**Background**

We fit training stations into stroke clinics and set each one up for that clinic's patients. We need a powered exoskeleton for the right hand. It opens and closes weak or stiff fingers and the thumb, over and over, while the patient sits at a table. We supply and program the control box, which stands beside the patient.

**Goals**

- Bend each finger 90° at the knuckle, 80° at the middle joint and 45° at the end joint, and the thumb 65° at its base and 60° at its end joint. A full closing takes 7 s at most.
- Give 0.7 N·m at the index finger's knuckle over its whole travel. The other digits may have less.
- Let the therapist set the thumb for a grasp, a pinch or a full fist.
- Report the angles of the fingers' middle and end joints and of the thumb's end joint.
- Limit the force on each digit without relying on electronics. The limit must go down to 60 % of its highest value or less.
- Let the therapist free the hand without power or tools.

**Constraints**

- 30 a year, at €2,500 each for parts and assembly.
- At most 1.1 kg on the arm.
- At most 100 mm across the forearm, to lie in our armrest.
- 12 V DC, 8 W.
- The wrist may drop 20° in use.
- First patients: forearm 60 mm wide and wrist 45 mm. Finger segments are 40 (little finger 35), 24 and 17 mm long and 18, 16 and 15 mm wide. Thumb segments are 40 and 24 mm long and 19 mm wide. Fingers may be lightly spread.
- It must go onto a hand that can't open by itself.
- Indoor clinic use. Skin contact is assessed to ISO 10993-1, and boards and leads stay off the skin.

## Design

## What the hand asks of the drive

The hard case is the index knuckle: 0.7 N·m through 90°. Any pull strong enough for that can also hurt a blocked finger, so the force limit shapes the drive as much as the torque does. The other hard limits are 100 mm across the forearm, 1.1 kg and €2,500.

| Choice | Taken | Weighed against it | Why that loses |
|---|---|---|---|
| Power | One gear motor on the forearm, lines to all digits | A motor on the hand for each digit | Five motors, encoders and bridges to pay for, and their mass sits on a weak hand |
| Motor direction | Along the arm, with bevel gears | In line with the spool | 32 mm for the spool and one bearing + 76 mm motor = 108 mm, over the 100 allowed |
| Force limit | A slipping disc for each digit | Current limit alone | 3 N·m / 10 mm = 300 N on one blocked finger, and a line breaks at 250 N |
| Knuckles | The wearer's joints are the bearings | Hinges beside each knuckle | The webs between the fingers leave no place for them |

## One spool, five force limits

The motor gives 1.8 N·m at 20 rpm. Bevel gears of 18 and 36 teeth halve the speed, which gives 3 N·m at the spool after losses and with the current limited. The full stroke is 340°, so it takes 340 / 60 = 5.7 s. The teeth carry 3 N·m / 12.4 mm = 242 N, so a post with a bush supports the end of the 4 mm motor shaft.

Each digit has its own bronze disc between steel plates that turn with the shaft. Two disc springs press the pack with 164 N. A finger's disc then slips at 2 × 0.15 × 164 N × 7.6 mm / 10 mm = 37 N. The thumb's disc is smaller, because its lines travel 43 mm against 59, and it slips at 41 N. All five together take 1.8 N·m, so the discs give way before the motor stalls.

The spool's right flange is a nut on a 0.5 mm thread. Turning it back eases the springs, and as they are squeezed only 0.4 mm, a whole turn frees every line.

The therapist turns that nut right beside the bevel gears, so a fixed cover of clear sheet stands over them. It keeps the nut's dots and the wheel's pin, which show the force set, in sight. Beside the nut it is cut back, which leaves 7.9 mm for a fingertip at the rim. Nut, posts and brackets close its ends: the widest gap left is 11.3 mm, too narrow for a 12 mm test finger.

## Getting the pull past the wrist

Each digit has a closing and an opening line of 0.4 mm braided UHMWPE. Five lines share one lined sheath, so only two sheaths cross the wrist. At the hand they part into 1 mm PEEK tubes, one to each digit.

With all discs slipping, a sheath pushes back with 4 × 37 + 41 = about 190 N. The cable guide, the brackets and the 4 mm saddle close that force in metal, so the arm doesn't feel it. The sheaths slide through a post on the wrist cuff and arch over the wrist, which gives them slack when the hand drops.

## Three joints from one pair of lines

Behind each finger stand two frames with cam slots. The closing line draws a lever forward along the slots and so bends the knuckle. It then runs over the lever's front pivot to an upper link, which is hinged to the end of a crank. So it turns the crank, whose push rod bends the middle joint. A slider on the middle cuff lets the rod's pin move along the finger, so it doesn't drag the cuff along the skin. The upper link and a tip link bend the end joint.

Closing takes 53.6 mm of one line and 64 mm of the other, while the disc winds in 59 mm of one and pays out 59 mm of the other. A series spring in each line takes up the difference.

| Axis | Pull × arm | Gives, before pulley friction and the opposite line's spring |
|---|---|---|
| Index knuckle, closing | 30 N × 28 to 19 mm | 0.84 N·m open, 0.57 in the fist |
| Index knuckle, opening | 30 N × 22 to 38 mm | 0.66 to 1.14 N·m |
| Index middle joint, closing | 30 N × 10 to 13 mm | 0.30 to 0.39 N·m |
| Index end joint, closing | 30 N × 2 to 5 mm | 0.06 to 0.15 N·m |

The 30 N is what I estimate is left of 37 N after the sheath. The other fingers get about 21 N and the thumb 16 N.

## Fitting four fingers side by side

The parts on a finger reach 15.0 mm to its left, at the sensors, and 11.4 mm to its right. That makes 26.4 mm, so the digits stand 26.5 mm apart and the fingers are lightly spread. Printing tolerance and a finger's sideways play can use up the 0.1 mm between them, so the spacing must grow or the axle ends shrink, unless a trial on a hand shows that neighbours don't catch.

The thumb stands on a hinged wing under the plate's left edge. It swings through 44.5°, and one screw clamps it: right down for a grasp, 13° up for a pinch, right up for a fist.

## Materials and processes at thirty a year

Most nylon shapes are needed 30 to 150 times a year. That doesn't pay for moulds within the cost aim, so they are powder printed, and cuffs can be reprinted for another hand.

| Pieces | Material | Process | What it asks of the shape |
|---|---|---|---|
| Hand plate, wing, wrist cuff, finger cuffs, line blocks, tip links | PA12 | Powder printing | Pivots reamed afterwards; channels open, to be blown clear |
| Saddle | Aluminium 5052 | Laser cut, bent, milled | 0.4 mm stock on each wall, so the brackets stand square |
| Motor upright, pinion post | Aluminium 6061 | Laser cut, milled | Stock on the base, to set the height |
| Shaft brackets, cable guide | Aluminium 7075 | Milled | Inside corners with a cutter's radius |
| Gear cover | Clear polycarbonate | Milled from 1 mm sheet, bent warm | One flat blank |
| Cam plates, levers, upper links | Aluminium 6061 | Laser cut, reamed | Flat profiles |
| Cranks | Aluminium 6061 | Milled | Straight sawn forks |
| Push rods, aligning links, sliders, discs | Phosphor bronze | Laser cut | Flat profiles |
| Slip plates | Stainless 304 | Laser cut | Rims tumbled round |
| Cross shaft, axles, pins | Stainless 303 | Turned | Flats milled second |
| Pulleys; rollers and bushes | Acetal; brass | Turned | Bore and groove in one set-up |
| Spool; release nut | Aluminium 6061; 7075 | Turned | Round sections |
| Pads | Foam | Laser cut | Flat outlines |

Gear motor, bevel gears, bearings, springs, angle sensors, straps and screws are bought.

## Boards and leads

Thirteen hollow-shaft angle sensors sit on the linkage axles, three to a finger and one on the thumb. Each digit's boards are wired in a chain, so one five-core lead leaves it. The leads meet at a multiplexer board sunk in the hand plate, under a padded cover. The drive board sits under the motor and limits it to 0.64 A.

## Building it and replacing a line

1. Stack each digit's frames from the lever outward and screw them to their base. Add cuffs, links and sensors.
2. Hinge the wing to the plate. Screw on the five digits, then fit the hub board and cover.
3. Stack the spool dry on its shaft. Fit the drive board, then the motor over it, the pinion and its post, then the shaft with its brackets. Lower the gear cover over the gears and screw its foot to the saddle.
4. Feed each line from its digit back to the forearm, hitch in the springs, and set the tension at that digit's pinch screw.

The sheaths' end caps only sit in their seats. A broken line can therefore be replaced with the caps drawn out and the digits left on the plate.

## Check against the brief

| Target | Verdict |
|---|---|
| Joint ranges | Met for the hand size given, with the thumb raised: a finger's 90°, 80° and 45° take 53.6 mm of closing line, and its disc winds 59; the thumb's 65° and 60° take the 43 mm that its disc winds. Lowered with nothing in the hand, it meets the index finger at about half stroke |
| Closing in 7 s | Met: 5.7 s |
| 0.7 N·m at the index knuckle | Missed. Closing: 0.57 N·m in the fist before pulley friction, about 0.46 after it, and the opening line's stretched spring takes off 9 N × 29 mm = 0.26, which leaves 0.20. Opening: 0.66 N·m before pulley friction, where it is weakest, less up to 9 N × 19 mm = 0.17 for the closing line's spring |
| Thumb settings | Met for position. The clamp's hold, estimated at 0.97 N·m against a load of 0.8, is to be tested with the index finger's stronger disc, which can press harder on the thumb. If the load grows with that disc, to 0.8 × 77 / 37 = 1.7 N·m, the clamp needs more leaves or a larger screw |
| Joint angles | Met: they follow from the 13 sensors on the linkages |
| Force limit without electronics | To be tested: 37 N at a finger's disc, down to about 17 N, 46 %. It rests on a friction of 0.15 |
| Release by hand | Met: one turn gives 0.5 mm, and the springs need 0.4 |
| 1.1 kg | 835 g by estimate; to be weighed |
| 100 mm across the forearm | Met: 90 mm over the screw heads |
| First patients' widths | Met: inside, the saddle is 65.8 mm wide for 60, the wrist cuff 48 for 45, the finger cuffs 18.6, 16.4 and 15.2 for 18, 16 and 15, and the thumb's 20 for 19 |
| 12 V, 8 W | To be tested: 12 V × 0.64 A = 7.7 W, plus 0.1 W for the sensors. The current limit's tolerance can use up the 0.2 W that is left, so the limit is to be set lower: even with the stronger index disc, all five take only 2.2 of the 3 N·m |
| Wrist drop of 20° | To be tested; about 23° by estimate |
| Going onto a closed hand | To be tested; shells and cuffs are open below |
| ISO 10993-1 | To be tested |
| Boards and leads off the skin | Met under the hub cover. Under the wing a lead has 1.7 mm to spare before the foam compresses; that and the leads' loops along the fingers are to be tested. If the foam gives that much, the wing needs a lid over its lead |
| €2,500 | Not costed. One motor, printed nylon and stock gears serve it, but parts and assembly must be priced before release |

Neither shortfall can stay. Curing the larger one, in the fist, takes at least (0.7 + 0.26) N·m / 19 mm = 51 N at the finger, and more than that at the spool. Each finger's proximal cuff is held along the finger only by its strap, and a stronger pull would drag it further. So the index finger's disc must slip at 37 N × 0.96 / 0.46 = 77 N or more, to be settled by measuring the knuckle's torque in the fist, and its cuff needs a firmer hold along the finger, still to be worked out. A blocked index finger then feels about twice as much, which the therapist can turn down at the nut, though only for all digits together.

Other weak spots:

- It is one size with a straight row of knuckles, so another hand needs new prints.
- The force depends on greased pulleys. How often to grease them and change the lines is to be found by a life test.
- The knuckles' own angles aren't measured.

The model below has neither the index finger's stronger disc nor its firmer cuff. I won't release it until it has both.

design.py (build123d, millimetres) builds the pieces and their assembly, and ends with product, the parts list, where each made piece names the folder of its shop programs. Its other words: bodies: what moves as one, the first standing still; joins: how the copies of a body hold; joints: a tree, each at 0 in the pose drawn; flexible: thin and springy; stops: copies that meet at the end of a range; loops: pins that close a linkage; couples: gears, screws, belts and cables; cables: drawn only; order: each copy with the way it comes from, and how far; show: about six seconds of the product at work; stands: false if it is held, hung or bolted down; mounted: what a wall, door or bench holds; part_of: the larger machine; yearly: how many are made in a year; spec: the ratings, loads, sizes and flows of such a product; drives: what moves each axis; tools: tool points with their payload. Part 1 of 5:

FILE: design.py
"""Cable-driven hand rehabilitation exoskeleton, right hand: forearm drive, wrist cuff, hand plate, four fingers and thumb."""
import math
from collections import defaultdict
from itertools import accumulate
from types import SimpleNamespace

from build123d import *


# ---------------------------------------------------------------- fits and fasteners
AXLE = 2.95  # finger axles
AXLE_RUN, AXLE_PRESS, AXLE_PRESS_NYLON = 3.0, 2.92, 2.9  # reamed holes for them
AXLE_FLAT = 1.0  # from the axis to a flat
PIN = 2.05  # link pins
PIN_RUN, PIN_PRESS, PIN_PRESS_NYLON = 2.1, 2.02, 2.0  # reamed holes for them
THUMB_PIN, THUMB_PIN_RUN, THUMB_PIN_HEAD = 6.95, 7.0, 9.5
SHANK = {PIN: 1.8, THUMB_PIN: 6.65}  # of a shoulder pin: knurled, it still passes the link's eye
SHANK_HOLE = {d: round(shank - 0.1, 2) for d, shank in SHANK.items()}  # in nylon
BUSH_D, BUSH_SEAT = 4.03, 4.0
PLAY, PRINT_PLAY = 0.1, 0.2  # a side: between the faces of a pivot, and where they are printed
LEAD_IN = 0.3
CLEAR = {1.6: 1.8, 2: 2.4, 3: 3.4}  # clearance holes
PITCH = {2: 0.4, 3: 0.5, 8: 0.5}  # the M8 is fine
CORE = {d: d - pitch for d, pitch in PITCH.items()}  # tap drills
PILOT = {1.6: 1.25, 2: 1.6}  # of thread-forming screws in nylon
HEAD = {1.6: 3.0, 2: 3.8, 3: 5.5}  # cap and pan heads
KEY = {2: 1.5, 3: 2.5}
SUNK_HEAD, SUNK_DEPTH = 2.24, 0.62  # ISO 10642, in diameters
INSERT_HOLE, M3_INSERT_HOLE, M3_INSERT_L = 3.0, 4.0, 4  # M2, M3
BLIND_THREAD = 7.5  # M3, in aluminium
CLIP_GROOVE, CLIP_GROOVE_W, CLIP_T, CLIP_D = 2.3, 0.65, 0.6, 6.0  # DIN 6799 2.3
WEBBING, TAPE = 1.0, 0.6  # hook-and-loop, for arm and fingers
HEM_DEPTH, HEM_T, HEM_NECK = 2, 1.5, 1.4  # a strap's rolled end lies sunk in its slot

# ---------------------------------------------------------------- ranges of the wearer's joints
MCP_RANGE, PIP_RANGE, DIP_RANGE = 90, 80, 45
THUMB_BASE_RANGE, THUMB_TIP_RANGE = 65, 60
SPOOL_RANGE = 340  # 59 mm of a finger's lines: its flexor takes 53.6 and its extensor needs 64, so each spring stretches 5
BENT = 1 / 15

# ---------------------------------------------------------------- hand plate: origin at the middle of its rear edge, on top
HAND_HEIGHT = 76.1  # over the lowest strap
PLATE_W, PLATE_L, PLATE_T = 102, 60, 4
PLATE_FRONT_W, PLATE_FRONT_L = 90, 81  # under the frames
BELLY, KEEL, BELLY_T = (-43, 43, 2.7, PLATE_FRONT_L), (-13, 13, -36, 2), 7.5  # within its rim and under its tail the plate is so thick: left, right, rear, front
FINGER_PITCH = 26.5
FINGER_X = [(k - 1.5) * FINGER_PITCH for k in range(4)]
PALM_SLOT_X, PALM_SLOT_Y, PALM_SLOT_L, SLOT_W = 44.5, 39, 13, 3
PALM_STRAP_W, PALM_DEPTH = 12, 36
TAIL_W, TAIL_L, TAIL_LAP, TAIL_T, TAIL_CROWN, TAIL_EDGE = 52, 42, 7, 3, 1.5, -3
TAIL_SLOT_X, TAIL_SLOT_Y, TAIL_SLOT_L = 20.5, -16, 19
TAIL_STRAP_W, TAIL_DEPTH = 18, 32
WING_TILT, WING_YAW, WING_SHIFT = 54, 18, 1.8
FOLD_AT, FOLD_R, FOLD_GAP, FOLD_RANGE = (-48.8, 0, -5.3), 4, 0.3, 44.5  # the wing's hinge, under the plate's left edge
FOLD_FROM, FOLD_LEAVES, FOLD_HEEL, FOLD_WEB, FOLD_SHOULDER = 5.5, (3, 2.5, 2.5, 3, 6.5, 6), (7, 2.5), 6, 9  # leaves of wing and plate in turn
FOLD_WASHER, PINCH_WASHER = (6, 3.2, 0.5), (5, 2.2, 0.3)  # ISO 7092 M3 and ISO 7089 M2: outside, bore, thickness
FOLD_PLAY, FOLD_LEAD_IN = FOLD_WASHER[2], (1.2, 0.5)  # each slot is wider than its leaf by a washer; the flare of the wing's slots: length, width
WING_W, WING_L = 32, 29
WING_TONGUE_W, WING_ROOT_R = 17, 10  # under the thumb's frames
THUMB_ON_WING = (-20.5, -28.5)
PAD_T, HAND_PAD_T, COVER_PAD_T, PAD_R, PAD_HOLE = 4, 3, 2, 3, 5  # foam
COVER_PAD, FOREARM_PAD, WRIST_PAD = (-42, 42, 5, 80), (-13, 13, 38, 93), (-12, 12, 5, 26)  # left, right, rear, front
WING_PAD, WING_PAD_Y = (-8, 8, 0, 12), (29.5, 62.5)  # the thumb's tubes and lead lie between the two
WING_SLOT_X, WING_SLOT_L, WING_SLOT_W = 43.5, 3, 1.8  # where the tubes come up behind the thumb's blocks

# ---------------------------------------------------------------- a digit, seen from its right: X forward, Y up, Z to the right
FOOT_REAR, FOOT_FRONT, FOOT_T = 47.5, 80, 2.5
FOOT_SCREW_X, FOOT_SCREW_Z = 50.3, (-7.8, -2.6, 2.6, 7.8)
TOE_SCREW_X, TOE_SEAT, FOOT_INSERT_DEPTH = 77.3, 2, 5  # from below
DUCT_X, DUCT_D, DUCT_L, LEAD_GROOVE, LEAD_GROOVE_Z, LEAD_NIP = 58, 3.6, 8, 1.4, -3.2, 3  # the way of the sensors' lead: its plug passes the plate, and the groove's mouth nips it
CAM_PLATE_T, FRAME_GAP, MIDDLE_GAP = 1.5, 5, 6.4
FRAME_W = FRAME_GAP + 2 * CAM_PLATE_T
FRAME_Z = (MIDDLE_GAP + FRAME_W) / 2  # middle of each frame
MODULE_W = MIDDLE_GAP + 2 * FRAME_W
FRAME_TOP, FRAME_FRONT, FRAME_TOE = 26, 98.5, 102.5
FRAME_PINS, FRAME_PIN_D, FRAME_PIN_L, FRAME_PIN_PRESS = [Vector(67, 23.6), Vector(95, 23.6)], 2, 10, 1.98  # ISO 2338; they tie the plates, and keep a slack spring in its frame
FRAME_REAR = [(56.3, FOOT_T), (56.3, 11), (64.2, 22), (64.2, FRAME_TOP)]  # where plates and blocks meet
FRAME_SCREWS = {-1: [(58.8, 5.4), (69, 4.9)], 1: [(63.2, 5.4), (73.4, 4.7)]}  # from the left and from the right
SLOT_START, SLOT_ANGLE, SLOT_L, CAM_SLOT_W = Vector(62, 12.5), -7.5, 36.6, 4.8
SLOT_FLOOR = 3.9  # from the slot's middle down to base and blocks
FIXED_PULLEY, NOSE_R = Vector(102, 20.5), 3.2
BLOCK_REAR, BLOCK_TONGUE = 55, 76
FLEXOR_Y, FLEXOR_TOP, EXTENSOR_Y, EXTENSOR_TOP = 17.5, 25, 21.5, 29
SLIT_X, SLIT = 58, (0.8, 0.4, 4.5)  # across the flexor block's top: length, depth, width
WINDOW_X, WINDOW_Y, WINDOW_R, WINDOW_SILL = (56, 61.7), ((16.3, 19.8), (20.6, 23.8)), 0.6, 59.2  # across each block, for the flexors' and the extensors' branch tubes: from, to
FLEXOR_RISE, BRANCH_LANES, BRANCH_OVER, BRANCH_PASS = 7, (-0.4, 0.65, 1.7), 1.7, (58.8, 60.6)  # degrees; heights over the splitter's axis at which three tubes leave, and pass a block, and where they do
THUMB_LOOP_X, THUMB_LOOP_R, THUMB_UNDER = -60, 10, Vector(66, -4.8, 14.5)  # the thumb's tubes swing out to the left, and go in under the wing's front edge
SIDE_HOLE, SIDE_HOLE_D, SIDE_HOLE_DEPTH = Vector(56.6, 14.4), 1.6, 1.5  # in a block's inner side
FERRULE_D, FERRULE_L, FERRULE_AT, FERRULE_EXIT = 2.2, 2, 6.3, 1.2  # a branch tube's end, from the block's rear face
SOCKET_D, SOCKET_DEPTH = 4.2, 1  # takes the splitter
SPLITTER_D, SPLITTER_NOSE, SPLITTER_L = 4.6, 4.1, 5.5
BRANCH_PCD, BRANCH_SEAT, BRANCH_SEAT_L, BRANCH_EYE, BRANCH_FUNNEL = 2.4, 1.05, 1.5, 0.6, 0.9
ROLLER_D, ROLLER_FLANGE, ROLLER_FLANGE_T = 4.5, 7, 1
PULLEY_D, PULLEY_R, PULLEY_W, PULLEY_GROOVE = 7.2, 3, 4.6, 1.5  # R: to the middle of the line
IDLER_D, IDLER_R, IDLER_W, IDLER_GROOVE = 13.2, 6, 4.7, 2.65
DRUM_D, DRUM_R, DRUM_W, DRUM_GROOVE, DRUM_POST = 10, 4.4, 5.8, 3, 3.5
DRUM_RIM = DRUM_POST - DRUM_GROOVE / 2
KEEPER_GAP, KEEPER_T, KEEPER_ARC = 0.3, 1.2, {-1: (-10, 45), 1: (-100, -15)}  # round the left and the right idler, closer than a line is thick
GUIDE_PULLEY, GUIDE_Z, GUIDE_LUG_R, GUIDE_AXLE_L = Vector(-3, 15.5), -4, 4.2, 15  # holds the flexor off the joint at the cuff's front
PINCH_X, THUMB_PINCH_X, PINCH_GAP = 12, 18, 0.3  # the screw that clamps the flexor to upper link or thumb crank
HORN, HORN_R, THUMB_SHEAVE_X = Vector(0, 7.5), 3.2, 23  # where upper link and thumb crank carry the extensor's sheave
SHEAVE_HUB_D, SHEAVE_HUB_L, SHEAVE_W, SHEAVE_HEAD = 5, 3.7, 3, (4.5, 0.8, 2, 2.3)  # its pin's head: diameter and height of the collar, and of the cone's top
ANCHOR_AT, ANCHOR_ANGLE, ANCHOR_R, ANCHOR_HOLE = 8.5, 100, 2.6, 1.2  # from the crank axle: the ear of the right cheek, where the extensor ends
THUMB_ANCHOR_ANGLE = 70  # the thumb's ear leans forward, so that its line clears the idler with the tip bent right down
WIRE, WIRE_LIFT = 0.4, 0.2  # braided UHMWPE line, breaks at 250 N; its middle over a groove's floor
LINK_T = 4
LEVER_L, SHORT_LEVER_L, LEVER_W, LEVER_EYE = 65.5, 60.5, 5.5, 3.5
LEVER_BOW = 3  # in the fist, lever and flexor pass 13.5 from the knuckle's axis
CRANK_L, THUMB_CRANK_L, CRANK_R, CRANK_W, FORK_DEPTH, THUMB_CRANK_NOSE = 17, 28, 4.4, 7.2, 5, 3
UPPER_L, UPPER_W, UPPER_EYE = 30, 7.5, 4.4
ROD_L, THUMB_LINK_L, ROD_W, ROD_T, ROD_EYE = 39.5, 24, 4.4, 1.5, 4
ALIGN_L, ALIGN_W, ALIGN_T = 15.5, 4.6, 1
TIP_L, TIP_BLOCK, TIP_LEG_W, TIP_LEG_T, TIP_EYE = 41, 7, 4, 2.8, 4
TIP_STEP, TIP_STEP_T, TIP_KNEE_W, TIP_GREASE_D, TIP_GREASE_Z = 14.3, 3.2, 3, 1.6, (-3.9, -6.4)
DRUM_Z = CRANK_W / 2 + PLAY  # inner faces of idlers and drums
CHEEK_IN, CHEEK_T, CHEEK_R, CHEEK_FOOT = DRUM_Z + IDLER_W + PLAY, 1.8, 4.5, (2, 10)
CHEEK_OUT = CHEEK_IN + CHEEK_T
COLLAR_D, COLLAR_W = 8, 3.2
ROD_Z = DRUM_Z + DRUM_W + PLAY + COLLAR_W + PLAY  # inner face of the push rod
ALIGN_Z = ROD_Z - PLAY - ALIGN_T
TIP_OUT, TIP_BOARD_Z = 10.5, 11.3  # the tip link's left face, and its sensor boards: a finger reaches 15 left and 11.4 right, and so passes its neighbours
AXLE_HEAD_D, AXLE_HEAD_T, APEX_HEAD_T = 5, 1, 3.5
PIN_HEAD_D, PIN_HEAD_T, LINK_PIN_L, EAR_PIN_L, HINGE_PIN_L = 3.5, 0.5, 5.1, 3.5, 3.2

KNUCKLE, THUMB_BASE = Vector(94.5, -19), Vector(89.5, -19)  # the wearer's joints
PROXIMAL_L, SHORT_PROXIMAL_L, MIDDLE_L, DISTAL_L = 40, 35, 24, 17
THUMB_PROXIMAL_L, THUMB_DISTAL_L = 40, 24
CRANK_PIVOT = Vector(-7, 29.5)  # from the joint at the cuff's front
EAR, EAR_R = Vector(-4, -1), 2.7  # the aligning link's pivot
HINGE_R, HINGE_L, HINGE_T = 2.6, 7, 1.4  # side pivots of the end joints
THUMB_POST_X, THUMB_POST_R, THUMB_POST_T, THUMB_HUB_T, THUMB_BRIDGE, THUMB_BRIDGE_D = 73, 6, 6, 6, Vector(12.5, 11.5), 9  # pivot of the thumb's base
THUMB_ARM_W, THUMB_STOP_AT, THUMB_STOP_D, THUMB_STOP_L = 10, 8, 7, 4  # bent right down, the thumb cuff's arm lies on a peg of the post, so far from its pivot
CRANK_STOP_L, CRANK_STOP_W = 5, 4.5  # the lug on the guide pulley's fork that a finger's crank lies on when the middle joint is bent right down
WEB_X, WEB_T, WEB_TOP = -8.3, 1.8, 20  # between a cuff's cheeks
TIP_PIVOT, THUMB_PIVOT, LUG_R = Vector(9, 13), Vector(16, 6), 3.2
PROXIMAL_R, MIDDLE_R, DISTAL_R, THUMB_R, CUFF_WALL = 9.3, 8.2, 7.6, 10, 1.3  # inside
CUFF_L, THUMB_CUFF_L, CUFF_SKIRT, CUFF_EDGE = 26.5, 33.5, 20, 0.8  # from the joint ahead; the skirt: degrees below the axis; the radius of the edges toward the skin
TONGUE_FROM, TONGUE_Y = 5, 5  # a finger cuff's crown goes on back to so far from the knuckle, and its sides slant up to this height, over the fingers' webs
CUFF_PAD_L, CUFF_PAD_T, CUFF_PAD_ARC = 12, 1, 50  # foam under both ends of the crown
JOINT_GAP = 3  # every shell ends so far from a joint
MIDDLE_STOP, END_STOP, STOP_W, STOP_T = (14, 16), (12.5, 14.5), 6, 3  # the stops against overstretching meet between these heights, 4 mm or more off the skin
LEAD_EYE, THUMB_LEAD_EYE, LEAD_EYE_D, LEAD_EYE_L = Vector(6, 11.5, -4.5), Vector(11, 17.5, -4.5), 3.6, 2.5  # on a proximal cuff
PROXIMAL_STRAP, MIDDLE_STRAP, DISTAL_STRAP, THUMB_STRAP = (-22.5, -7.5), (8.5, 16.5), (6, 15), (8, 22)  # from, to
STRAP_SINK, TAB_SLOT, TAB_END, TAB_SIDE = 0.4, (4, 5), 7.4, 1.7  # a strap's bed in the crown; its slot and bar below the axis
RAIL_Y, RAIL_REAR, RAIL_FLOOR, RAIL_LIP, RAIL_WALL, RAIL_STOPS = 1, 3.4, 9.2, 0.9, 1, (8, 18)
SLIDER_L, SLIDER_H, SLIDER_T, SLIDER_PLAY = 7.5, 5, 1.2, PRINT_PLAY
SPRING_D, SPRING_WIRE, SPRING_COILS, SPRING_PITCH, SPRING_CONE = 4.4, 0.5, 16, 1, 2  # wound close; as fitted it is stretched 8 mm, and pulls 6 N
SPRING_L = SPRING_COILS * SPRING_PITCH
EXTENSOR_SPRING_AT, FLEXOR_SPRING_AT = 23.5, 18.5  # their middles: ahead of the blocks, behind the crank axle
EYE_D, EYE_WIRE, EYE_HEAD, EYE_OUT = 3, 0.9, 2.2, 1.7  # swivel eyes: the ring's middle lies so far beyond the cone
EYE_STEM, EYE_STEM_L, EYE_BORE = 1.4, 0.9, 0.7

# ---------------------------------------------------------------- angle sensors and boards
SENSOR_L, SENSOR_W, SENSOR_T, ROTOR_D, ROTOR_T, ROTOR_FLANGE, ROTOR_FLANGE_T = 12, 11, 2.1, 5.4, 2.7, 8, 0.9
SENSOR_BOARD_T, SENSOR_BOARD_W, SENSOR_BOARD_NOSE, SENSOR_BOARD_TAIL, SENSOR_BOARD_R = 0.8, 12, 11, 12, 2.5
SENSOR_SCREW, SENSOR_BOSS_D, SENSOR_BOSS_T, SENSOR_BOARD_HOLE = 9, 4, 4.2, 3.6
SENSOR_TAB, SENSOR_TAB_W, TIE_AT, TIE_SPAN, TIE_HOLE, TIE = 14.5, 6.5, 12.8, 3.2, 1, (0.4, 0.8)  # a lacing ties the leads to this tab of the board; its thickness and width
APEX_BOARD_ANGLE = 90  # on the tip link
TIP_FLAT_ANGLE = 135  # the fingertip axle's flat, from the distal cuff's axis: the wiper works about the middle of its 333 degree track
SENSOR_LEG_X, SENSOR_LEG_PITCH, SENSOR_LEG_ROOM = -6.5, 3, 1.3  # a sensor's three legs, and the room round their solder joints under the board
BOARD_T, BOARD_R = 1, 0.5
SENSOR_PADS, SENSOR_LEAD, MOTOR_LEAD = (-8.3, -10), 0.9, 2.2  # rows of solder pads: in, out; the leads' diameters
PLUG_PITCH, JACK_ENDS, JACK_DEPTH, JACK_H = 1, 3, 4.25, 2.9  # JST SH side-entry sockets; ends: what the housing adds to the row of pins
JACK_WALL, JACK_BACK, JACK_SETBACK, PLUG_KEY, PLUG_OUT, PLUG_H, PLUG_GRIP = 0.5, 1, 0.8, 0.8, 2, 2.8, 0.04
SENSOR_PINS, HUB_PINS, MOTOR_PINS, CONTROL_PINS = 5, 7, 6, 8
HUB_L, HUB_W, HUB_AT, HUB_PLAY = 44.5, 19, (31, 25.25), 0.3  # lengthwise under the hand plate
HUB_POCKET = BOARD_T + JACK_H + PRINT_PLAY
HUB_SOCKET_PITCH, HUB_OUT_Y = 8.8, -3
HUB_SOCKET_X = [k * HUB_SOCKET_PITCH for k in (1, 0, -1, -2, 2)]  # index to little finger, thumb; the socket of the control box is at the rear end
LEAD_WAY_W, LEAD_WAY_H, LEAD_TRUNK_X, THUMB_WAY_Y, THUMB_WAY_W = 5.6, 1.2, 15, 31.5, 3  # grooves for the leads, under the cover
HUB_COVER_T, HUB_BOSS_D, HUB_BOSS_H, HUB_INSERT_DEPTH = 1, 6.5, 1.2, 4
HUB_BOSS_SEAT, HUB_SCREW_HOLE = 7.5, 2.8  # wide, as plate and cover never shrink alike
HUB_SCREWS = [(-36, 10), (7, 10), (-FINGER_PITCH, 69), (FINGER_PITCH, 69)]
DRIVE_L, DRIVE_W, DRIVE_R, DRIVE_AT, DRIVE_LIFT, DRIVE_SPACER_D = 22, 23, 0.5, (17, 15.5), 2, 4  # under the motor
DRIVE_SOCKET_X = (-6, 4.9)  # motor, control box
LEAD_CLIP_AT, LEAD_CLIP_D, LEAD_CLIP_T, LEAD_CLIP_W, LEAD_CLIP_REACH = (8, -25), 4, 0.8, 8, 7  # P-clip on the saddle's right wall, for the box's motor cable

# ---------------------------------------------------------------- wrist cuff: origin at the middle of its rear edge, on top
WRIST_AT = (0, -97, -9)
WRIST_W, WRIST_L, WRIST_H, WRIST_T, WRIST_SHOULDER = 55, 29, 36, 3.5, (15, 9)
WRIST_SLOT_L, WRIST_SLOT_Z, WRIST_STRAP_W, WRIST_DEPTH = 24, -31.5, 17, 56.5
POST_X, POST_W, POST_Y, POST_L, POST_H, POST_HOLES = -16, 7.5, 19.5, 19, 51, (44, 24)
POST_SCREW_Y, POST_GROOVE, POST_WAY, POST_FLARE, POST_SCREW_L, POST_CORNER, POST_BLEND = 23, (4, 17), 2.6, 3.6, 3, 0.8, 1.5
POST_POCKET_Y, POST_POCKET = 22.5, (4, 8, 4)  # in its top: width, length, depth
BUNDLE, SHEATH_BORE, SHEATH = 1.1, 1.4, 2  # a main cable is five lines, loose in one coil sheath that is lined with PTFE
BRANCH, BRANCH_R = 1, 5  # from the splitter each line has a PEEK tube, bore 0.55, heat-set to this radius
CAP_D, CAP_L, CAP_FLOOR, CAP_MOUTH, CAP_SEAT, CAP_SEAT_L = 3.45, 5.5, 3.5, 3, 3.5, 3  # a main sheath's steel end cap

# ---------------------------------------------------------------- forearm: origin at the middle of the saddle's rear edge, on top
SADDLE_AT = (0, -251, -1)
SADDLE_W, SADDLE_L, SADDLE_H, SADDLE_T = 73, 100, 42, 4
SADDLE_R = 16.5  # outside; each shoulder is one bend
SADDLE_FACED = 0.4  # milled off each wall after bending, so that the brackets stand square
SADDLE_WALL = SADDLE_T - SADDLE_FACED
SADDLE_SLOT_L, SADDLE_SLOT_Z, WALL_SLOT_H = 78, -36, 2.4
SADDLE_STRAP_Y, SADDLE_STRAP_W, SADDLE_DEPTH = 45, 40, 68
TRACK_FROM, TRACK_TO, TRACK_Z = 7.5, 17, (-21.5, -27.7)  # slots before and behind each bracket
DOWEL_D, DOWEL_L, DOWEL_PRESS, DOWEL_SLIP, DOWEL_Z = 3, 8, 2.97, 3.03, (-16.5, -28.5)  # ISO 2338; they carry the cables' pull
SPARE_HOLES_X, SPARE_HOLES_Y, SPARE_HOLES_PITCH, SPARE_HOLE = -28.5, (35.5, 22), 4, 1.8
DECK_SCREW_X, DECK_SCREW_Y = 10, (23, 14)
AXIS_Z, SHAFT_Y = 30, 55
UPRIGHT_Y, UPRIGHT_T, UPRIGHT_R, UPRIGHT_BASE = 29.5, 6, 14.5, 47
UPRIGHT_SCREW_X = (-15, 0, 15)  # from below
UPRIGHT_HOLE_AT, UPRIGHT_HOLE = 11.8, 1.5  # over the motor
STEADY_Y, STEADY_R, STEADY_FOOT, STEADY_SCREW_X, STEADY_BUSH = 45.2, 4.2, (-11, 4.2), (-7, 1), (5.5, 4)  # the post that carries the motor shaft's end
MOTOR_D, REDUCER_L, MOTOR_L, ENCODER_L, ENCODER_FLATS = 22, 24, 41, 11, 18
MOTOR_PILOT, MOTOR_PILOT_L, MOTOR_PCD, MOTOR_SHAFT, MOTOR_SHAFT_L = 11, 2, 17, 4, 20
MODULE, WHEEL_TEETH, PINION_TEETH, FACE_W, BACKLASH = 0.8, 36, 18, 4.5, 0.1
WHEEL_HUB, WHEEL_BACK, WHEEL_PIN_AT = 17, 19.5, 15.5  # the hub's diameter; back and pin: lengths from the cones' apex
PINION_HUB, PINION_BACK, PINION_PIN_AT = 11, 19.2, 17.2
WHEEL_PIN, PINION_PIN = (2, 16), (1.5, 8)  # ISO 8752: they shear at 8.5 and 3.2 N m, and carry 3 and 1.6
SHAFT_D, SHAFT_END_D, SHAFT_STEP_D, SHAFT_NECK_D, SHAFT_LEFT = 6, 5, 6.5, 7.5, -38.5
SLIP = 0.02  # what a bore is wider than its shaft or pilot
LEFT_BEARING, RIGHT_BEARING = (5, 11, 5), (6, 13, 5)  # 685 and 686: bore, outside, width
LEFT_SEAT, LEFT_SEAT_L, LEFT_RELIEF, LEFT_RELIEF_L, LEFT_HOLE, RIGHT_SEAT = 10.99, 4.4, 8, 4.7, 5.4, 12.99
SPOOL_X, SPOOL_D, SPOOL_FLANGE, SPOOL_EDGE, SPOOL_R = -18, 36, 2.5, 0.6, 10
THUMB_SPOOL_R = 7.3  # the thumb's lines travel 43 mm
DISC_T, SLIP_PLATE_D, SLIP_PLATE_T, PRESSURE_PLATE_D, PRESSURE_PLATE_T, PACK_PLAY = 1, 26, 0.5, 20.5, 1, 0.2  # between the flanges
PRESSURE_PLATE_SHEET = 1.5  # it is ground from this to suit its own pack and springs
KNOT_ANGLES, KNOT_D, KNOT_SINK, KNOT_THROAT = (215, 245), 1.2, 0.95, 0.7  # keyholes of flexor and extensor: degrees from forward, up and over
ARBOR_D, ARBOR_FLATS, ARBOR_COLLAR_D, ARBOR_COLLAR_T, ARBOR_PAST = 10, 8.2, 11.5, 1, 0.8  # the shaft within the spool; it goes on past the springs, into the nut
DISC_SPRING = (20, 10.2, 0.5, 0.95)  # DIN 2093 C, two in series: outside, bore, thickness, height as fitted (1.15 free), where they give 164 N
NUT_THREAD, NUT_RELIEF, NUT_GAP, NUT_RECESS, NUT_BOSSES = 8, (7.2, 1.1), 0.6, 21, ((25, 1.5), (12, 4.8))  # bosses: diameter, height over the recess's floor
PELLET, PELLET_HOLE, PELLET_AT = (2, 7.8), 1.9, -7.5  # nylon, across the shaft's thread, and the nut's thread bites into both its ends: diameter, length
NUT_TICKS, NUT_TICK_PCD, NUT_TICK_D, NUT_TICK_DEPTH = 6, 30, 1.5, 0.5  # dots in its right face, read against the wheel's pin
BRACKET_IN, BRACKET_W, BRACKET_TOP, BRACKET_STEP, BRACKET_FOOT_T, BRACKET_BOTTOM, BRACKET_SCREW_Y = 31, 13.5, 38, -3, 4.5, -31.5, 4.2
BRACKET_T, BRACKET_GAP, BRACKET_HEAD, BRACKET_HEAD_R = SADDLE_W / 2 - BRACKET_IN, 0.6, 35, 12  # the gap: over the saddle's shoulder
BRACKET_NECK_R = 6.5  # under the head
RIGHT_FOOT_T = 8.5  # the right bracket takes the wheel's thrust
BRACKET_CORNER_R = 1.5
HOUSING_X, HOUSING_D, HOUSING_FLANGE, HOUSING_FLANGE_T, HOUSING_SPIGOT, HOUSING_SPIGOT_L = 21, 20.5, 33, 2, 14, 1.5
HOUSING_PCD, HOUSING_TURN, HOUSING_BORE, HOUSING_SEAT_L, HOUSING_EDGE, SPACER_D, SPACER_BORE = 27, 28, 10.5, 2, 0.5, 8, 6.1
GUIDE_Y, GUIDE_L, GUIDE_W, GUIDE_BOX_H, GUIDE_WALL = 87, 16.5, 6.5, 14, 0.8
GUIDE_NECK, GUIDE_NECK_R, GUIDE_SCREW_Y, LINER_T, LINER_R, LINER_EYE = 10, 1.8, 4.5, 3, 1.3, 2
ADJUSTER_D, ADJUSTER_L, ADJUSTER_OUT, ADJUSTER_HEAD, ADJUSTER_BORE, ADJUSTER_DRAWN = 3, 10, 4, 5.5, 1.5, 2.5  # hollow M3 screw
NUT_AF, NUT_T = 5.5, 1.5  # its lock nut, ISO 4035
GEAR_COVER_X, GEAR_COVER_REAR, GEAR_COVER_R, GEAR_COVER_T, GEAR_COVER_BEND = (-8, 25, 30.5), 36, 16.7, 1, 3  # X: left, right, and right end of its rear wall; R: outside, round the shaft
GEAR_COVER_PASS, GEAR_COVER_NOTCH, GEAR_COVER_FLAP, GEAR_COVER_FOOT = (10.5, 39.5), (-3, 50, 25), 62, (20, 78)  # over pinion and motor screws: to x, z; beside the nut: to x, from y, z; the flap under it: from y; the foot: to x, y
GEAR_COVER_SCREWS = [(0, 75), (16, 75)]


# ================================================================ plane geometry
def polar(length, angle):
    return Vector(length, 0).rotate(Axis.Z, angle)


def heading(a, b):
    return math.degrees(math.atan2(b.Y - a.Y, b.X - a.X))


def meet(a, ra, b, rb):
    """The point at ra from a and rb from b that lies left of the line from a to b."""
    d = (b - a).length
    return a + polar(ra, heading(a, b) + math.degrees(math.acos((d * d + ra * ra - rb * rb) / (2 * d * ra))))


def along(start, angle, centre, radius, way):
    """How far along a line it is radius away from centre: the farther (way 1) or the nearer place (-1)."""
    local = (centre - start).rotate(Axis.Z, -angle)
    return local.X + way * math.sqrt(radius**2 - local.Y**2)


def solve(rising, target, low, high):
    """Where, between low and high, a rising function has that value."""
    for _ in range(30):
        middle = (low + high) / 2
        low, high = (middle, high) if rising(middle) < target else (low, middle)
    return low


def slot_floor(x):
    return SLOT_START.Y + (x - SLOT_START.X) * math.tan(math.radians(SLOT_ANGLE)) - SLOT_FLOOR


def bar(a, b, width):
    """A round-ended bar from a to b, in the sketch that is being drawn."""
    a, b = Vector(a), Vector(b)
    with Locations((a + b) / 2):
        SlotCenterToCenter((b - a).length, width, rotation=heading(a, b))


def outline(*points, mode=Mode.ADD):
    """A polygon in the sketch that is being drawn, whichever way round its corners are given."""
    points = [(p.X, p.Y) for p in map(Vector, points)]
    area = sum(a[0] * b[1] - a[1] * b[0] for a, b in zip(points, points[1:] + points[:1]))
    Polygon(*(points if area > 0 else points[::-1]), align=None, mode=mode)


def tapered(left, right, centre, radius):
    """A lug from the base corners left and right to a circle, in the sketch that is being drawn."""
    left, right, centre = Vector(left), Vector(right), Vector(centre)
    touch = [centre + polar(radius, heading(centre, p) + way * math.degrees(math.acos(radius / (p - centre).length))) for p, way in ((right, 1), (left, -1))]
    outline(left, right, *touch)
    with Locations(centre):
        Circle(radius)


def bore(start, way, d, depth, mode=Mode.SUBTRACT):
    """A round hole (or boss) from a point, in the part that is being built."""
    with Locations(Plane(origin=start, z_dir=way)):
        Cylinder(d / 2, depth, align=(Align.CENTER, Align.CENTER, Align.MIN), mode=mode)


def blind_thread(start, way, d, depth=BLIND_THREAD):
    """A tapped hole with its drilled run-out, in the part that is being built."""
    bore(start, way, d, depth)
    bore(start, way, CORE[d], depth + 3 * PITCH[d])


def countersink(start, way, d):
    with Locations(Plane(origin=start, z_dir=way)):
        Cone(d / 2, 0, d / 2, align=(Align.CENTER, Align.CENTER, Align.MIN), mode=Mode.SUBTRACT)


def flat_on(z0, z1, distance):
    """Cuts a flat that faces +X on a round part along Z."""
    with Locations((distance, 0, z0)):
        Box(10, 20, z1 - z0, align=(Align.MIN, Align.CENTER, Align.MIN), mode=Mode.SUBTRACT)


def half_section(*corners):
    """The section of a turned piece from its corners (diameter, z), ready to revolve about Z."""
    with BuildSketch(Plane.XZ) as section:
        outline(*[(d / 2, z) for d, z in corners])
    return section.sketch


def sector(inside, outside, start, end):
    """A piece of a ring between two radii and two angles, as a sketch."""
    with BuildSketch(mode=Mode.PRIVATE) as section:
        with BuildLine():
            arcs = [CenterArc((0, 0), radius, start, end - start) for radius in (inside, outside)]
            for t in (0, 1):
                Line(arcs[0] @ t, arcs[1] @ t)
        make_face()
    return section.sketch


X, Y, Z = Vector(1, 0, 0), Vector(0, 1, 0), Vector(0, 0, 1)
SIDE = Plane.YZ.location  # a digit's X forward, Y up, Z to the right


# ================================================================ shells
def arch(width, height, shoulder, inset=0):
    """The section of an arm shell: flat crown, elliptic shoulders, straight sides; inset by a wall it is the room inside."""
    a, b = shoulder
    with BuildSketch() as section:
        with Locations((0, -inset)):
            Rectangle(width - 2 * a, height - inset, align=(Align.CENTER, Align.MAX))
        with Locations((0, -b)):
            Rectangle(width - 2 * inset, height - b, align=(Align.CENTER, Align.MAX))
        with Locations((a - width / 2, -b), (width / 2 - a, -b)):
            Ellipse(a - inset, b - inset)
    return section.sketch


def spare_holes():
    return [(SPARE_HOLES_X + i * SPARE_HOLES_PITCH / 2, y + j * SPARE_HOLES_PITCH / 2) for y in SPARE_HOLES_Y for i in (-1, 1) for j in (-1, 1)]


DECK_SCREWS = [(side * DECK_SCREW_X, y) for side in (-1, 1) for y in DECK_SCREW_Y]
MOTOR_SCREWS = [polar(MOTOR_PCD / 2, 120 * k - 90) for k in range(3)]
HOUSING_SCREWS = [polar(HOUSING_PCD / 2, HOUSING_TURN + 180 * k) for k in range(2)]


SADDLE_SLOTS = [(SADDLE_L / 2, SADDLE_SLOT_Z, SADDLE_SLOT_L)] + [(SHAFT_Y + way * (TRACK_FROM + TRACK_TO) / 2, z, TRACK_TO - TRACK_FROM) for way in (-1, 1) for z in TRACK_Z]  # y, z, length
BRACKET_SCREWS = [(way * BRACKET_SCREW_Y, z) for way in (-1, 1) for z in TRACK_Z]
UPRIGHT_SCREWS = [(x, UPRIGHT_Y + UPRIGHT_T / 2) for x in UPRIGHT_SCREW_X]
GUIDE_SCREWS = [(SPOOL_X, GUIDE_Y + way * GUIDE_SCREW_Y) for way in (-1, 1)]
STEADY_SCREWS = [(x, STEADY_Y + UPRIGHT_T / 2) for x in STEADY_SCREW_X]


def channel(inset):
    """The saddle's section as bent; inset by its wall it is the room inside."""
    with BuildSketch() as section:
        with Locations((0, -inset)):
            Rectangle(SADDLE_W + 2 * (SADDLE_FACED - inset), SADDLE_H - inset, align=(Align.CENTER, Align.MAX))
        fillet(section.vertices().group_by(Axis.Y)[-1], SADDLE_R - inset)
    return section.sketch


def make_saddle():
    """Bent from sheet. It closes the cables' pull between guide and brackets, and keeps the gears in mesh."""
    with BuildPart() as saddle:
        with BuildSketch(Plane.XZ):
            add(channel(0))
            add(channel(SADDLE_T), mode=Mode.SUBTRACT)
            Rectangle(SADDLE_W, 2 * SADDLE_H, mode=Mode.INTERSECT)
        extrude(amount=-SADDLE_L)
        with BuildSketch(Plane.YZ):
            for y, z, length in SADDLE_SLOTS:
                with Locations((y, z)):
                    SlotOverall(length, WALL_SLOT_H)
            with Locations(*[(SHAFT_Y + y, z) for y, z in BRACKET_SCREWS]):
                Circle(1)  # M2
            with Locations(*[(SHAFT_Y, z) for z in DOWEL_Z]):
                Circle(DOWEL_PRESS / 2)
        extrude(amount=SADDLE_W, both=True, mode=Mode.SUBTRACT)
        for x, y in spare_holes():
            bore((x, y, 0), -Z, SPARE_HOLE, SADDLE_R)
        for x, y in DECK_SCREWS:  # M2: the right pair takes the drive board, the left pair is blanked
            bore((x, y, 0), -Z, 2, SADDLE_T)
            if x < 0:
                countersink((x, y, 0), -Z, SUNK_HEAD * 2)
        bore((SADDLE_W / 2, *LEAD_CLIP_AT), -X, 3, SADDLE_T)  # M3
        for x, y in GEAR_COVER_SCREWS:  # M2
            bore((x, y, 0), -Z, 2, SADDLE_T)
        for x, y in UPRIGHT_SCREWS + GUIDE_SCREWS + STEADY_SCREWS:
            bore((x, y, 0), -Z, CLEAR[3], SADDLE_T + 1)
            countersink((x, y, -SADDLE_T), Z, SUNK_HEAD * 3)
    return saddle.part


def make_motor_upright():
    """From the motor's axis: Y up, Z forward."""
    with BuildPart() as upright:
        with BuildSketch():
            tapered((-UPRIGHT_BASE / 2, -AXIS_Z), (UPRIGHT_BASE / 2, -AXIS_Z), (0, 0), UPRIGHT_R)
            Circle((MOTOR_PILOT + SLIP) / 2, mode=Mode.SUBTRACT)  # the reducer's pilot
            with Locations(*MOTOR_SCREWS):
                Circle(CLEAR[2] / 2, mode=Mode.SUBTRACT)
            with Locations((0, UPRIGHT_HOLE_AT)):
                Circle(UPRIGHT_HOLE / 2, mode=Mode.SUBTRACT)
        extrude(amount=UPRIGHT_T)
        for x in UPRIGHT_SCREW_X:
            blind_thread((x, -AXIS_Z, UPRIGHT_T / 2), Y, 3)
    return upright.part


def make_pinion_post():
    """From the motor's axis: Y up, Z rearward. Its bush takes three quarters of the teeth's 255 N, and leaves the reducer's bearing 66 N."""
    with BuildPart() as post:
        with BuildSketch():
            tapered(*[(x, -AXIS_Z) for x in STEADY_FOOT], (0, 0), STEADY_R)
            Circle(STEADY_BUSH[0] / 2, mode=Mode.SUBTRACT)
        extrude(amount=UPRIGHT_T)
        countersink((0, 0, UPRIGHT_T), -Z, STEADY_BUSH[0] + 2 * LEAD_IN)
        for x in STEADY_SCREW_X:
            blind_thread((x, -AXIS_Z, UPRIGHT_T / 2), Y, 3)
    return post.part


BRACKET_SHOULDER = (BRACKET_GAP - SADDLE_R - AXIS_Z, BRACKET_T + SADDLE_FACED - SADDLE_R)  # middle of the hollow that spans the saddle's bend


def bracket_outline(head):
    with BuildSketch() as face:
        with Locations((0, BRACKET_TOP - AXIS_Z)):
            Rectangle(BRACKET_W, BRACKET_TOP - BRACKET_BOTTOM, align=(Align.CENTER, Align.MAX))
        if head:
            RectangleRounded(BRACKET_HEAD, BRACKET_HEAD, BRACKET_HEAD_R)
            fillet(face.vertices().group_by(Axis.Y)[1], BRACKET_NECK_R)
        else:
            fillet(face.vertices().group_by(Axis.Y)[-1], BRACKET_CORNER_R)
    return face.sketch


def shaft_bracket(head, foot):
    """From the shaft's axis on its inner face: Y up, Z outward. Its foot is dowelled and screwed to the saddle's wall."""
    thickness = BRACKET_T + foot
    with BuildPart() as bracket:
        extrude(bracket_outline(head), amount=thickness)
        with Locations((0, BRACKET_STEP - AXIS_Z, BRACKET_T)):
            Box(BRACKET_HEAD, 2 * AXIS_Z, foot, align=(Align.CENTER, Align.MIN, Align.MIN), mode=Mode.SUBTRACT)
        with BuildSketch(Plane.YZ):
            with Locations(BRACKET_SHOULDER):
                Circle(SADDLE_R)
                Rectangle(SADDLE_H, 2 * (SADDLE_R - SADDLE_FACED), align=(Align.MAX, Align.CENTER))
        extrude(amount=BRACKET_W, both=True, mode=Mode.SUBTRACT)
        for y, z in BRACKET_SCREWS:
            bore((y, z - AXIS_Z, 0), Z, CLEAR[2], thickness)
        for z in DOWEL_Z:
            bore((0, z - AXIS_Z, 0), Z, DOWEL_SLIP, thickness)
    return bracket.part


def make_left_bracket():
    with BuildPart() as bracket:
        add(shaft_bracket(head=False, foot=BRACKET_FOOT_T))
        bore((0, 0, 0), Z, LEFT_SEAT, LEFT_SEAT_L)  # seat of a 685 bearing
        bore((0, 0, 0), Z, LEFT_RELIEF, LEFT_RELIEF_L)
        bore((0, 0, 0), Z, LEFT_HOLE, BRACKET_T)
    return bracket.part


def make_right_bracket():
    with BuildPart() as bracket:
        add(shaft_bracket(head=True, foot=RIGHT_FOOT_T))
        bore((0, 0, 0), Z, HOUSING_SPIGOT + SLIP, HOUSING_SEAT_L)  # centres the housing
        for p in HOUSING_SCREWS:
            bore(p, Z, 3, BRACKET_T)  # M3
    return bracket.part


GUIDE_HOLES = (AXIS_Z + SPOOL_R, AXIS_Z - SPOOL_R)  # flexor, extensor
LINER_W, LINER_H = GUIDE_W - 2 * GUIDE_WALL, GUIDE_BOX_H - 2 * GUIDE_WALL
GUIDE_SINK = 2  # each box's middle lies below its cable
GUIDE_GAP = 2 * SPOOL_R - GUIDE_BOX_H  # between the boxes
GUIDE_H = GUIDE_HOLES[0] - GUIDE_SINK + GUIDE_BOX_H / 2


def guide_outline():
    with BuildSketch() as face:
        Rectangle(GUIDE_L, GUIDE_H, align=(Align.CENTER, Align.MIN))
        with Locations(*[(way * (GUIDE_NECK + GUIDE_L) / 2, AXIS_Z - GUIDE_SINK) for way in (-1, 1)]):
            RectangleRounded(GUIDE_L, GUIDE_GAP, GUIDE_NECK_R, mode=Mode.SUBTRACT)
    return face.sketch


def make_cable_guide():
    """Both sheaths bear on it, through the adjusters in its front."""
    with BuildPart() as guide:
        with BuildSketch(Plane.YZ):
            add(guide_outline())
        extrude(amount=GUIDE_W / 2, both=True)
        with Locations((0, 0, AXIS_Z - GUIDE_SINK)):  # the neck stands on the right
            Box(GUIDE_W, GUIDE_L, GUIDE_GAP, align=(Align.MAX, Align.CENTER, Align.CENTER), mode=Mode.SUBTRACT)
        with BuildSketch(Plane.XZ.offset(GUIDE_L / 2)):
            with Locations(*[(0, z - GUIDE_SINK) for z in GUIDE_HOLES]):
                RectangleRounded(LINER_W, LINER_H, LINER_R)
        extrude(amount=-LINER_T, mode=Mode.SUBTRACT)
        for z in GUIDE_HOLES:
            bore((0, GUIDE_L / 2, z), -Y, ADJUSTER_D, ADJUSTER_L)  # M3
            bore((0, GUIDE_L / 2, z), -Y, CORE[ADJUSTER_D], GUIDE_L)
        for way in (-1, 1):
            blind_thread((0, way * GUIDE_SCREW_Y, 0), Z, 3)
    return guide.part


def make_guide_liner():
    """The nylon eye that keeps the lines off the guide's metal, at the spool's side of each box."""
    with BuildPart() as liner:
        with BuildSketch():
            RectangleRounded(LINER_W - PRINT_PLAY, LINER_H - PRINT_PLAY, LINER_R)
            with Locations((0, GUIDE_SINK)):
                Circle(LINER_EYE / 2, mode=Mode.SUBTRACT)
        extrude(amount=LINER_T)
    return liner.part


def gear_cover_section(inset):
    """The gear cover from the side; inset by its wall it is the room inside."""
    with BuildSketch() as section:
        with Locations((GEAR_COVER_REAR + inset, 0)):
            Rectangle(SHAFT_Y + GEAR_COVER_R - GEAR_COVER_REAR - 2 * inset, AXIS_Z + GEAR_COVER_R - inset, align=(Align.MIN, Align.MIN))
        fillet(section.vertices().group_by(Axis.Y)[-1].sort_by(Axis.X)[-1], GEAR_COVER_R - inset)
        fillet(section.vertices().group_by(Axis.Y)[-1].sort_by(Axis.X)[0], GEAR_COVER_BEND - inset)
    return section.sketch


def make_gear_cover():
    """Bent from clear sheet, from the saddle's origin. It goes on from above; nut, upright, post and right bracket close its ends to a 12 mm finger."""
    (left, right, end), front, corner = GEAR_COVER_X, SHAFT_Y + GEAR_COVER_R, (Align.MIN, Align.MIN, Align.MIN)
    with BuildPart() as cover:
        with BuildSketch(Plane.YZ.offset(left)):
            add(gear_cover_section(0))
            add(gear_cover_section(GEAR_COVER_T), mode=Mode.SUBTRACT)
        extrude(amount=end - left)
        with Locations((right, GEAR_COVER_REAR + GEAR_COVER_T, 0)):  # only the rear wall goes on to the bracket
            Box(end - right, SADDLE_L, SADDLE_L, align=corner, mode=Mode.SUBTRACT)
        with Locations((left, GEAR_COVER_REAR, 0)):  # the way over pinion and motor screws
            Box(GEAR_COVER_PASS[0] - left, GEAR_COVER_T, GEAR_COVER_PASS[1], align=corner, mode=Mode.SUBTRACT)
        with Locations((left, *GEAR_COVER_NOTCH[1:])):  # room for a fingertip at the nut's rim
            Box(GEAR_COVER_NOTCH[0] - left, SADDLE_L, SADDLE_L, align=corner, mode=Mode.SUBTRACT)
        with Locations((left, GEAR_COVER_FLAP, 0)):
            Box(GEAR_COVER_T, front - GEAR_COVER_FLAP, GEAR_COVER_NOTCH[2], align=corner)
        with Locations((left, front - GEAR_COVER_T, 0)):
            Box(GEAR_COVER_FOOT[0] - left, GEAR_COVER_FOOT[1] - front + GEAR_COVER_T, GEAR_COVER_T, align=corner)
        for x, y in GEAR_COVER_SCREWS:
            bore((x, y, 0), Z, CLEAR[2], GEAR_COVER_T)
    return cover.part


def make_wrist_cuff():
    with BuildPart() as cuff:
        with BuildSketch(Plane.XZ):
            add(arch(WRIST_W, WRIST_H, WRIST_SHOULDER))
            add(arch(WRIST_W, WRIST_H, WRIST_SHOULDER, WRIST_T), mode=Mode.SUBTRACT)
        extrude(amount=-WRIST_L)
        with BuildSketch(Plane.XY.offset(-WRIST_T + 1)):  # cable post
            with Locations((POST_X, POST_Y)):
                RectangleRounded(POST_W, POST_L, POST_CORNER)
        extrude(amount=POST_H + WRIST_T - 1)
        with BuildSketch(Plane.XZ.offset(POST_L / 2 - POST_Y - POST_CORNER)) as foot:  # its sides blend into the shell
            add(arch(WRIST_W, WRIST_H, WRIST_SHOULDER))
            with Locations((POST_X, 0)):
                Rectangle(POST_W, 4 * POST_BLEND)
            fillet(foot.vertices().filter_by(lambda v: math.isclose(abs(v.X - POST_X), POST_W / 2) and v.Y < POST_BLEND), POST_BLEND)
            add(arch(WRIST_W, WRIST_H, WRIST_SHOULDER, WRIST_T), mode=Mode.SUBTRACT)
        extrude(amount=2 * POST_CORNER - POST_L)
        with BuildSketch(Plane.YZ):
            with Locations((WRIST_L / 2, WRIST_SLOT_Z)):
                SlotOverall(WRIST_SLOT_L, WALL_SLOT_H)
        extrude(amount=WRIST_W, both=True, mode=Mode.SUBTRACT)
        with BuildSketch(Plane.YZ.offset(POST_X - POST_W / 2)):  # groove in the post's side
            bar((POST_Y + 1, POST_HOLES[1] - POST_GROOVE[1]), (POST_Y + 1, POST_HOLES[1] - POST_GROOVE[0] - 1), POST_GROOVE[0])
        extrude(amount=1, mode=Mode.SUBTRACT)
        with Locations((POST_X, POST_POCKET_Y, POST_H)):
            Box(*POST_POCKET, align=(Align.CENTER, Align.CENTER, Align.MAX), mode=Mode.SUBTRACT)
        for z in POST_HOLES:
            bore((POST_X, WRIST_L, z), -Y, POST_WAY, WRIST_L)
            for end in (-1, 1):
                countersink((POST_X, POST_Y + end * POST_L / 2, z), Y * -end, POST_FLARE)
            bore((POST_X, POST_SCREW_Y, z), -X, INSERT_HOLE, POST_W)
    return cuff.part


FOLD = Pos(*FOLD_AT) * Rot(0, -WING_TILT, 0)
WING = FOLD * Pos(WING_SHIFT, 0, PLATE_T) * Rot(0, 0, WING_YAW)

LEAVES = [(start + k // 2 * FOLD_PLAY, width) for k, (start, width) in enumerate(zip(accumulate(FOLD_LEAVES, initial=FOLD_FROM), FOLD_LEAVES))]  # from, width; as clamped, with all the play ahead of the plate's leaves
FOLD_TO = sum(LEAVES[-1])
MODULES = [Pos(x, 0, 0) for x in FINGER_X] + [WING * Pos(*THUMB_ON_WING, 0)]  # index to little finger, thumb
TAIL_RADIUS = (TAIL_W**2 / 4 + (TAIL_CROWN - TAIL_EDGE) ** 2) / (2 * (TAIL_CROWN - TAIL_EDGE))
TAIL_SLOT_Z = TAIL_CROWN - TAIL_RADIUS + math.sqrt(TAIL_RADIUS**2 - TAIL_SLOT_X**2)  # the tail's top, at its slots


THUMB_POST_IN = THUMB_R + 2 * PLAY
THUMB_HUB_IN = THUMB_POST_IN + THUMB_POST_T + PLAY


def tail_section():
    with BuildSketch() as section:
        with BuildLine():
            top = ThreePointArc((-TAIL_W / 2, TAIL_EDGE), (0, TAIL_CROWN), (TAIL_W / 2, TAIL_EDGE))
            under = ThreePointArc((-TAIL_W / 2, TAIL_EDGE - TAIL_T), (0, TAIL_CROWN - TAIL_T), (TAIL_W / 2, TAIL_EDGE - TAIL_T))
            Line(top @ 0, under @ 0)
            Line(top @ 1, under @ 1)
        make_face()
    return section.sketch


def module_holes(module):
    """The places of a digit's four inserts, the place of its toe screw, and the way in for all."""
    down = Plane(module).z_dir * -1
    spot = lambda x, y: (module * Pos(x, y, 0)).position
    return [spot(z, FOOT_SCREW_X) for z in FOOT_SCREW_Z], spot(0, TOE_SCREW_X), down


def module_seat(module, thickness):
    """Cuts a digit's insert holes, duct and toe screw's hole, in the part that is being built."""
    inserts, toe, down = module_holes(module)
    for spot in inserts:
        bore(spot, down, INSERT_HOLE, FOOT_INSERT_DEPTH)
    with BuildSketch(Plane(module)) as duct:
        with Locations((0, DUCT_X)):
            SlotOverall(DUCT_L, DUCT_D, rotation=90)
    extrude(duct.sketch, amount=-thickness, mode=Mode.SUBTRACT)
    bore(toe, down, CLEAR[2], thickness)
    bore(toe + down * TOE_SEAT, down, HEAD[2] + 0.6, thickness - TOE_SEAT)


def patch(left, right, rear, front):
    """A round-cornered rectangle between these edges, in the sketch that is being drawn."""
    with Locations(((left + right) / 2, (rear + front) / 2)):
        RectangleRounded(right - left, front - rear, PAD_R)


def make_hand_plate():
    """A beam: in a grasp the frames lift its front, the palm strap holds its middle down, and the keel bears on the hand. When all discs slip in the fist, 127 N lift it, and it bears 14 MPa."""
    axis = Vector(FOLD_AT)
    with BuildPart() as plate:
        with BuildSketch():
            half = [(PLATE_W / 2, 0), (PLATE_W / 2, PLATE_L), (PLATE_FRONT_W / 2, PLATE_L + 4), (PLATE_FRONT_W / 2, PLATE_FRONT_L)]
            outline(*half, *[(-x, y) for x, y in half[::-1]])
        extrude(amount=-PLATE_T)
        with BuildSketch(Plane.XZ.offset(-TAIL_LAP)):  # tail over the wrist
            add(tail_section())
        extrude(amount=TAIL_LAP + TAIL_L)
        with BuildSketch(Plane.XY.offset(-BELLY_T)):
            patch(*BELLY)
            patch(*KEEL[:3], TAIL_LAP)
        extrude(amount=BELLY_T)
        bore(axis, Y, 2 * (FOLD_R + FOLD_GAP), FOLD_TO + FOLD_GAP)
        for start, width in LEAVES[1::2]:  # each leaf has a web to the plate, and a heel that stops the lowered wing
            bore(axis + Y * start, Y, 2 * FOLD_R, width, Mode.ADD)
            with BuildSketch(Plane.XZ.offset(-start)):
                outline((-PLATE_W / 2, 0), (-PLATE_W / 2, axis.Z), (axis.X + FOLD_R / 2, axis.Z - 3), (axis.X + FOLD_WEB, axis.Z - 1), (axis.X + FOLD_WEB, 0))
            extrude(amount=-width)
            with Locations(FOLD * Pos(0, start, 0)):
                Box(FOLD_HEEL[0], width, FOLD_HEEL[1], align=(Align.MAX, Align.MIN, Align.MAX))
        bore(axis, Y, CLEAR[3], FOLD_TO)
        bore(axis + Y * FOLD_TO, -Y, M3_INSERT_HOLE, M3_INSERT_L)
        bore(axis + Y * FOLD_TO, Y, M3_INSERT_HOLE + 2 * PRINT_PLAY, PLATE_L)  # the insert's way in
        for x, y, z, length in ((PALM_SLOT_X, PALM_SLOT_Y, 0, PALM_SLOT_L), (TAIL_SLOT_X, TAIL_SLOT_Y, TAIL_SLOT_Z, TAIL_SLOT_L)):  # strap slots, narrow below
            with Locations((-x, y, z), (x, y, z)):
                Box(SLOT_W, length, 2 * HEM_DEPTH, mode=Mode.SUBTRACT)
                Box(HEM_NECK, length, 3 * PLATE_T, mode=Mode.SUBTRACT)
        for module in MODULES[:4]:
            module_seat(module, BELLY_T)
        with BuildSketch(Plane.XY.offset(-BELLY_T)):  # pocket of the hub board, and the bay of its plugs
            with Locations(HUB_AT):
                Rectangle(HUB_W + 2 * HUB_PLAY, HUB_L + 2 * HUB_PLAY)
                Rectangle(HUB_AT[0] - LEAD_TRUNK_X + LEAD_WAY_W / 2, 2 * (max(HUB_SOCKET_X) + HUB_PLAY) + socket_width(SENSOR_PINS), align=(Align.MAX, Align.CENTER))
        extrude(amount=HUB_POCKET, mode=Mode.SUBTRACT)
        with BuildSketch(Plane.XY.offset(-BELLY_T)):  # the leads cross the plate only where the digits' bases bridge it
            bar((FINGER_X[0] + 1, DUCT_X), (FINGER_X[3] - 1, DUCT_X), LEAD_WAY_W)
            bar((LEAD_TRUNK_X, DUCT_X), (LEAD_TRUNK_X, HUB_AT[1]), LEAD_WAY_W)
            with Locations((LEAD_TRUNK_X, DUCT_X - LEAD_WAY_W / 2)):
                Circle(LEAD_WAY_W - 1)
            bend = (FINGER_X[0], THUMB_WAY_Y + THUMB_WAY_W / 2)
            bar((BELLY[0], THUMB_WAY_Y), bend, THUMB_WAY_W)
            bar(bend, (FINGER_X[0], DUCT_X), THUMB_WAY_W)
        extrude(amount=LEAD_WAY_H, mode=Mode.SUBTRACT)
        for x, y in HUB_SCREWS:
            bore((x, y, -BELLY_T), Z, HUB_BOSS_SEAT, HUB_BOSS_H)
            bore((x, y, -BELLY_T), Z, INSERT_HOLE, HUB_BOSS_H + HUB_INSERT_DEPTH)
    return plate.part
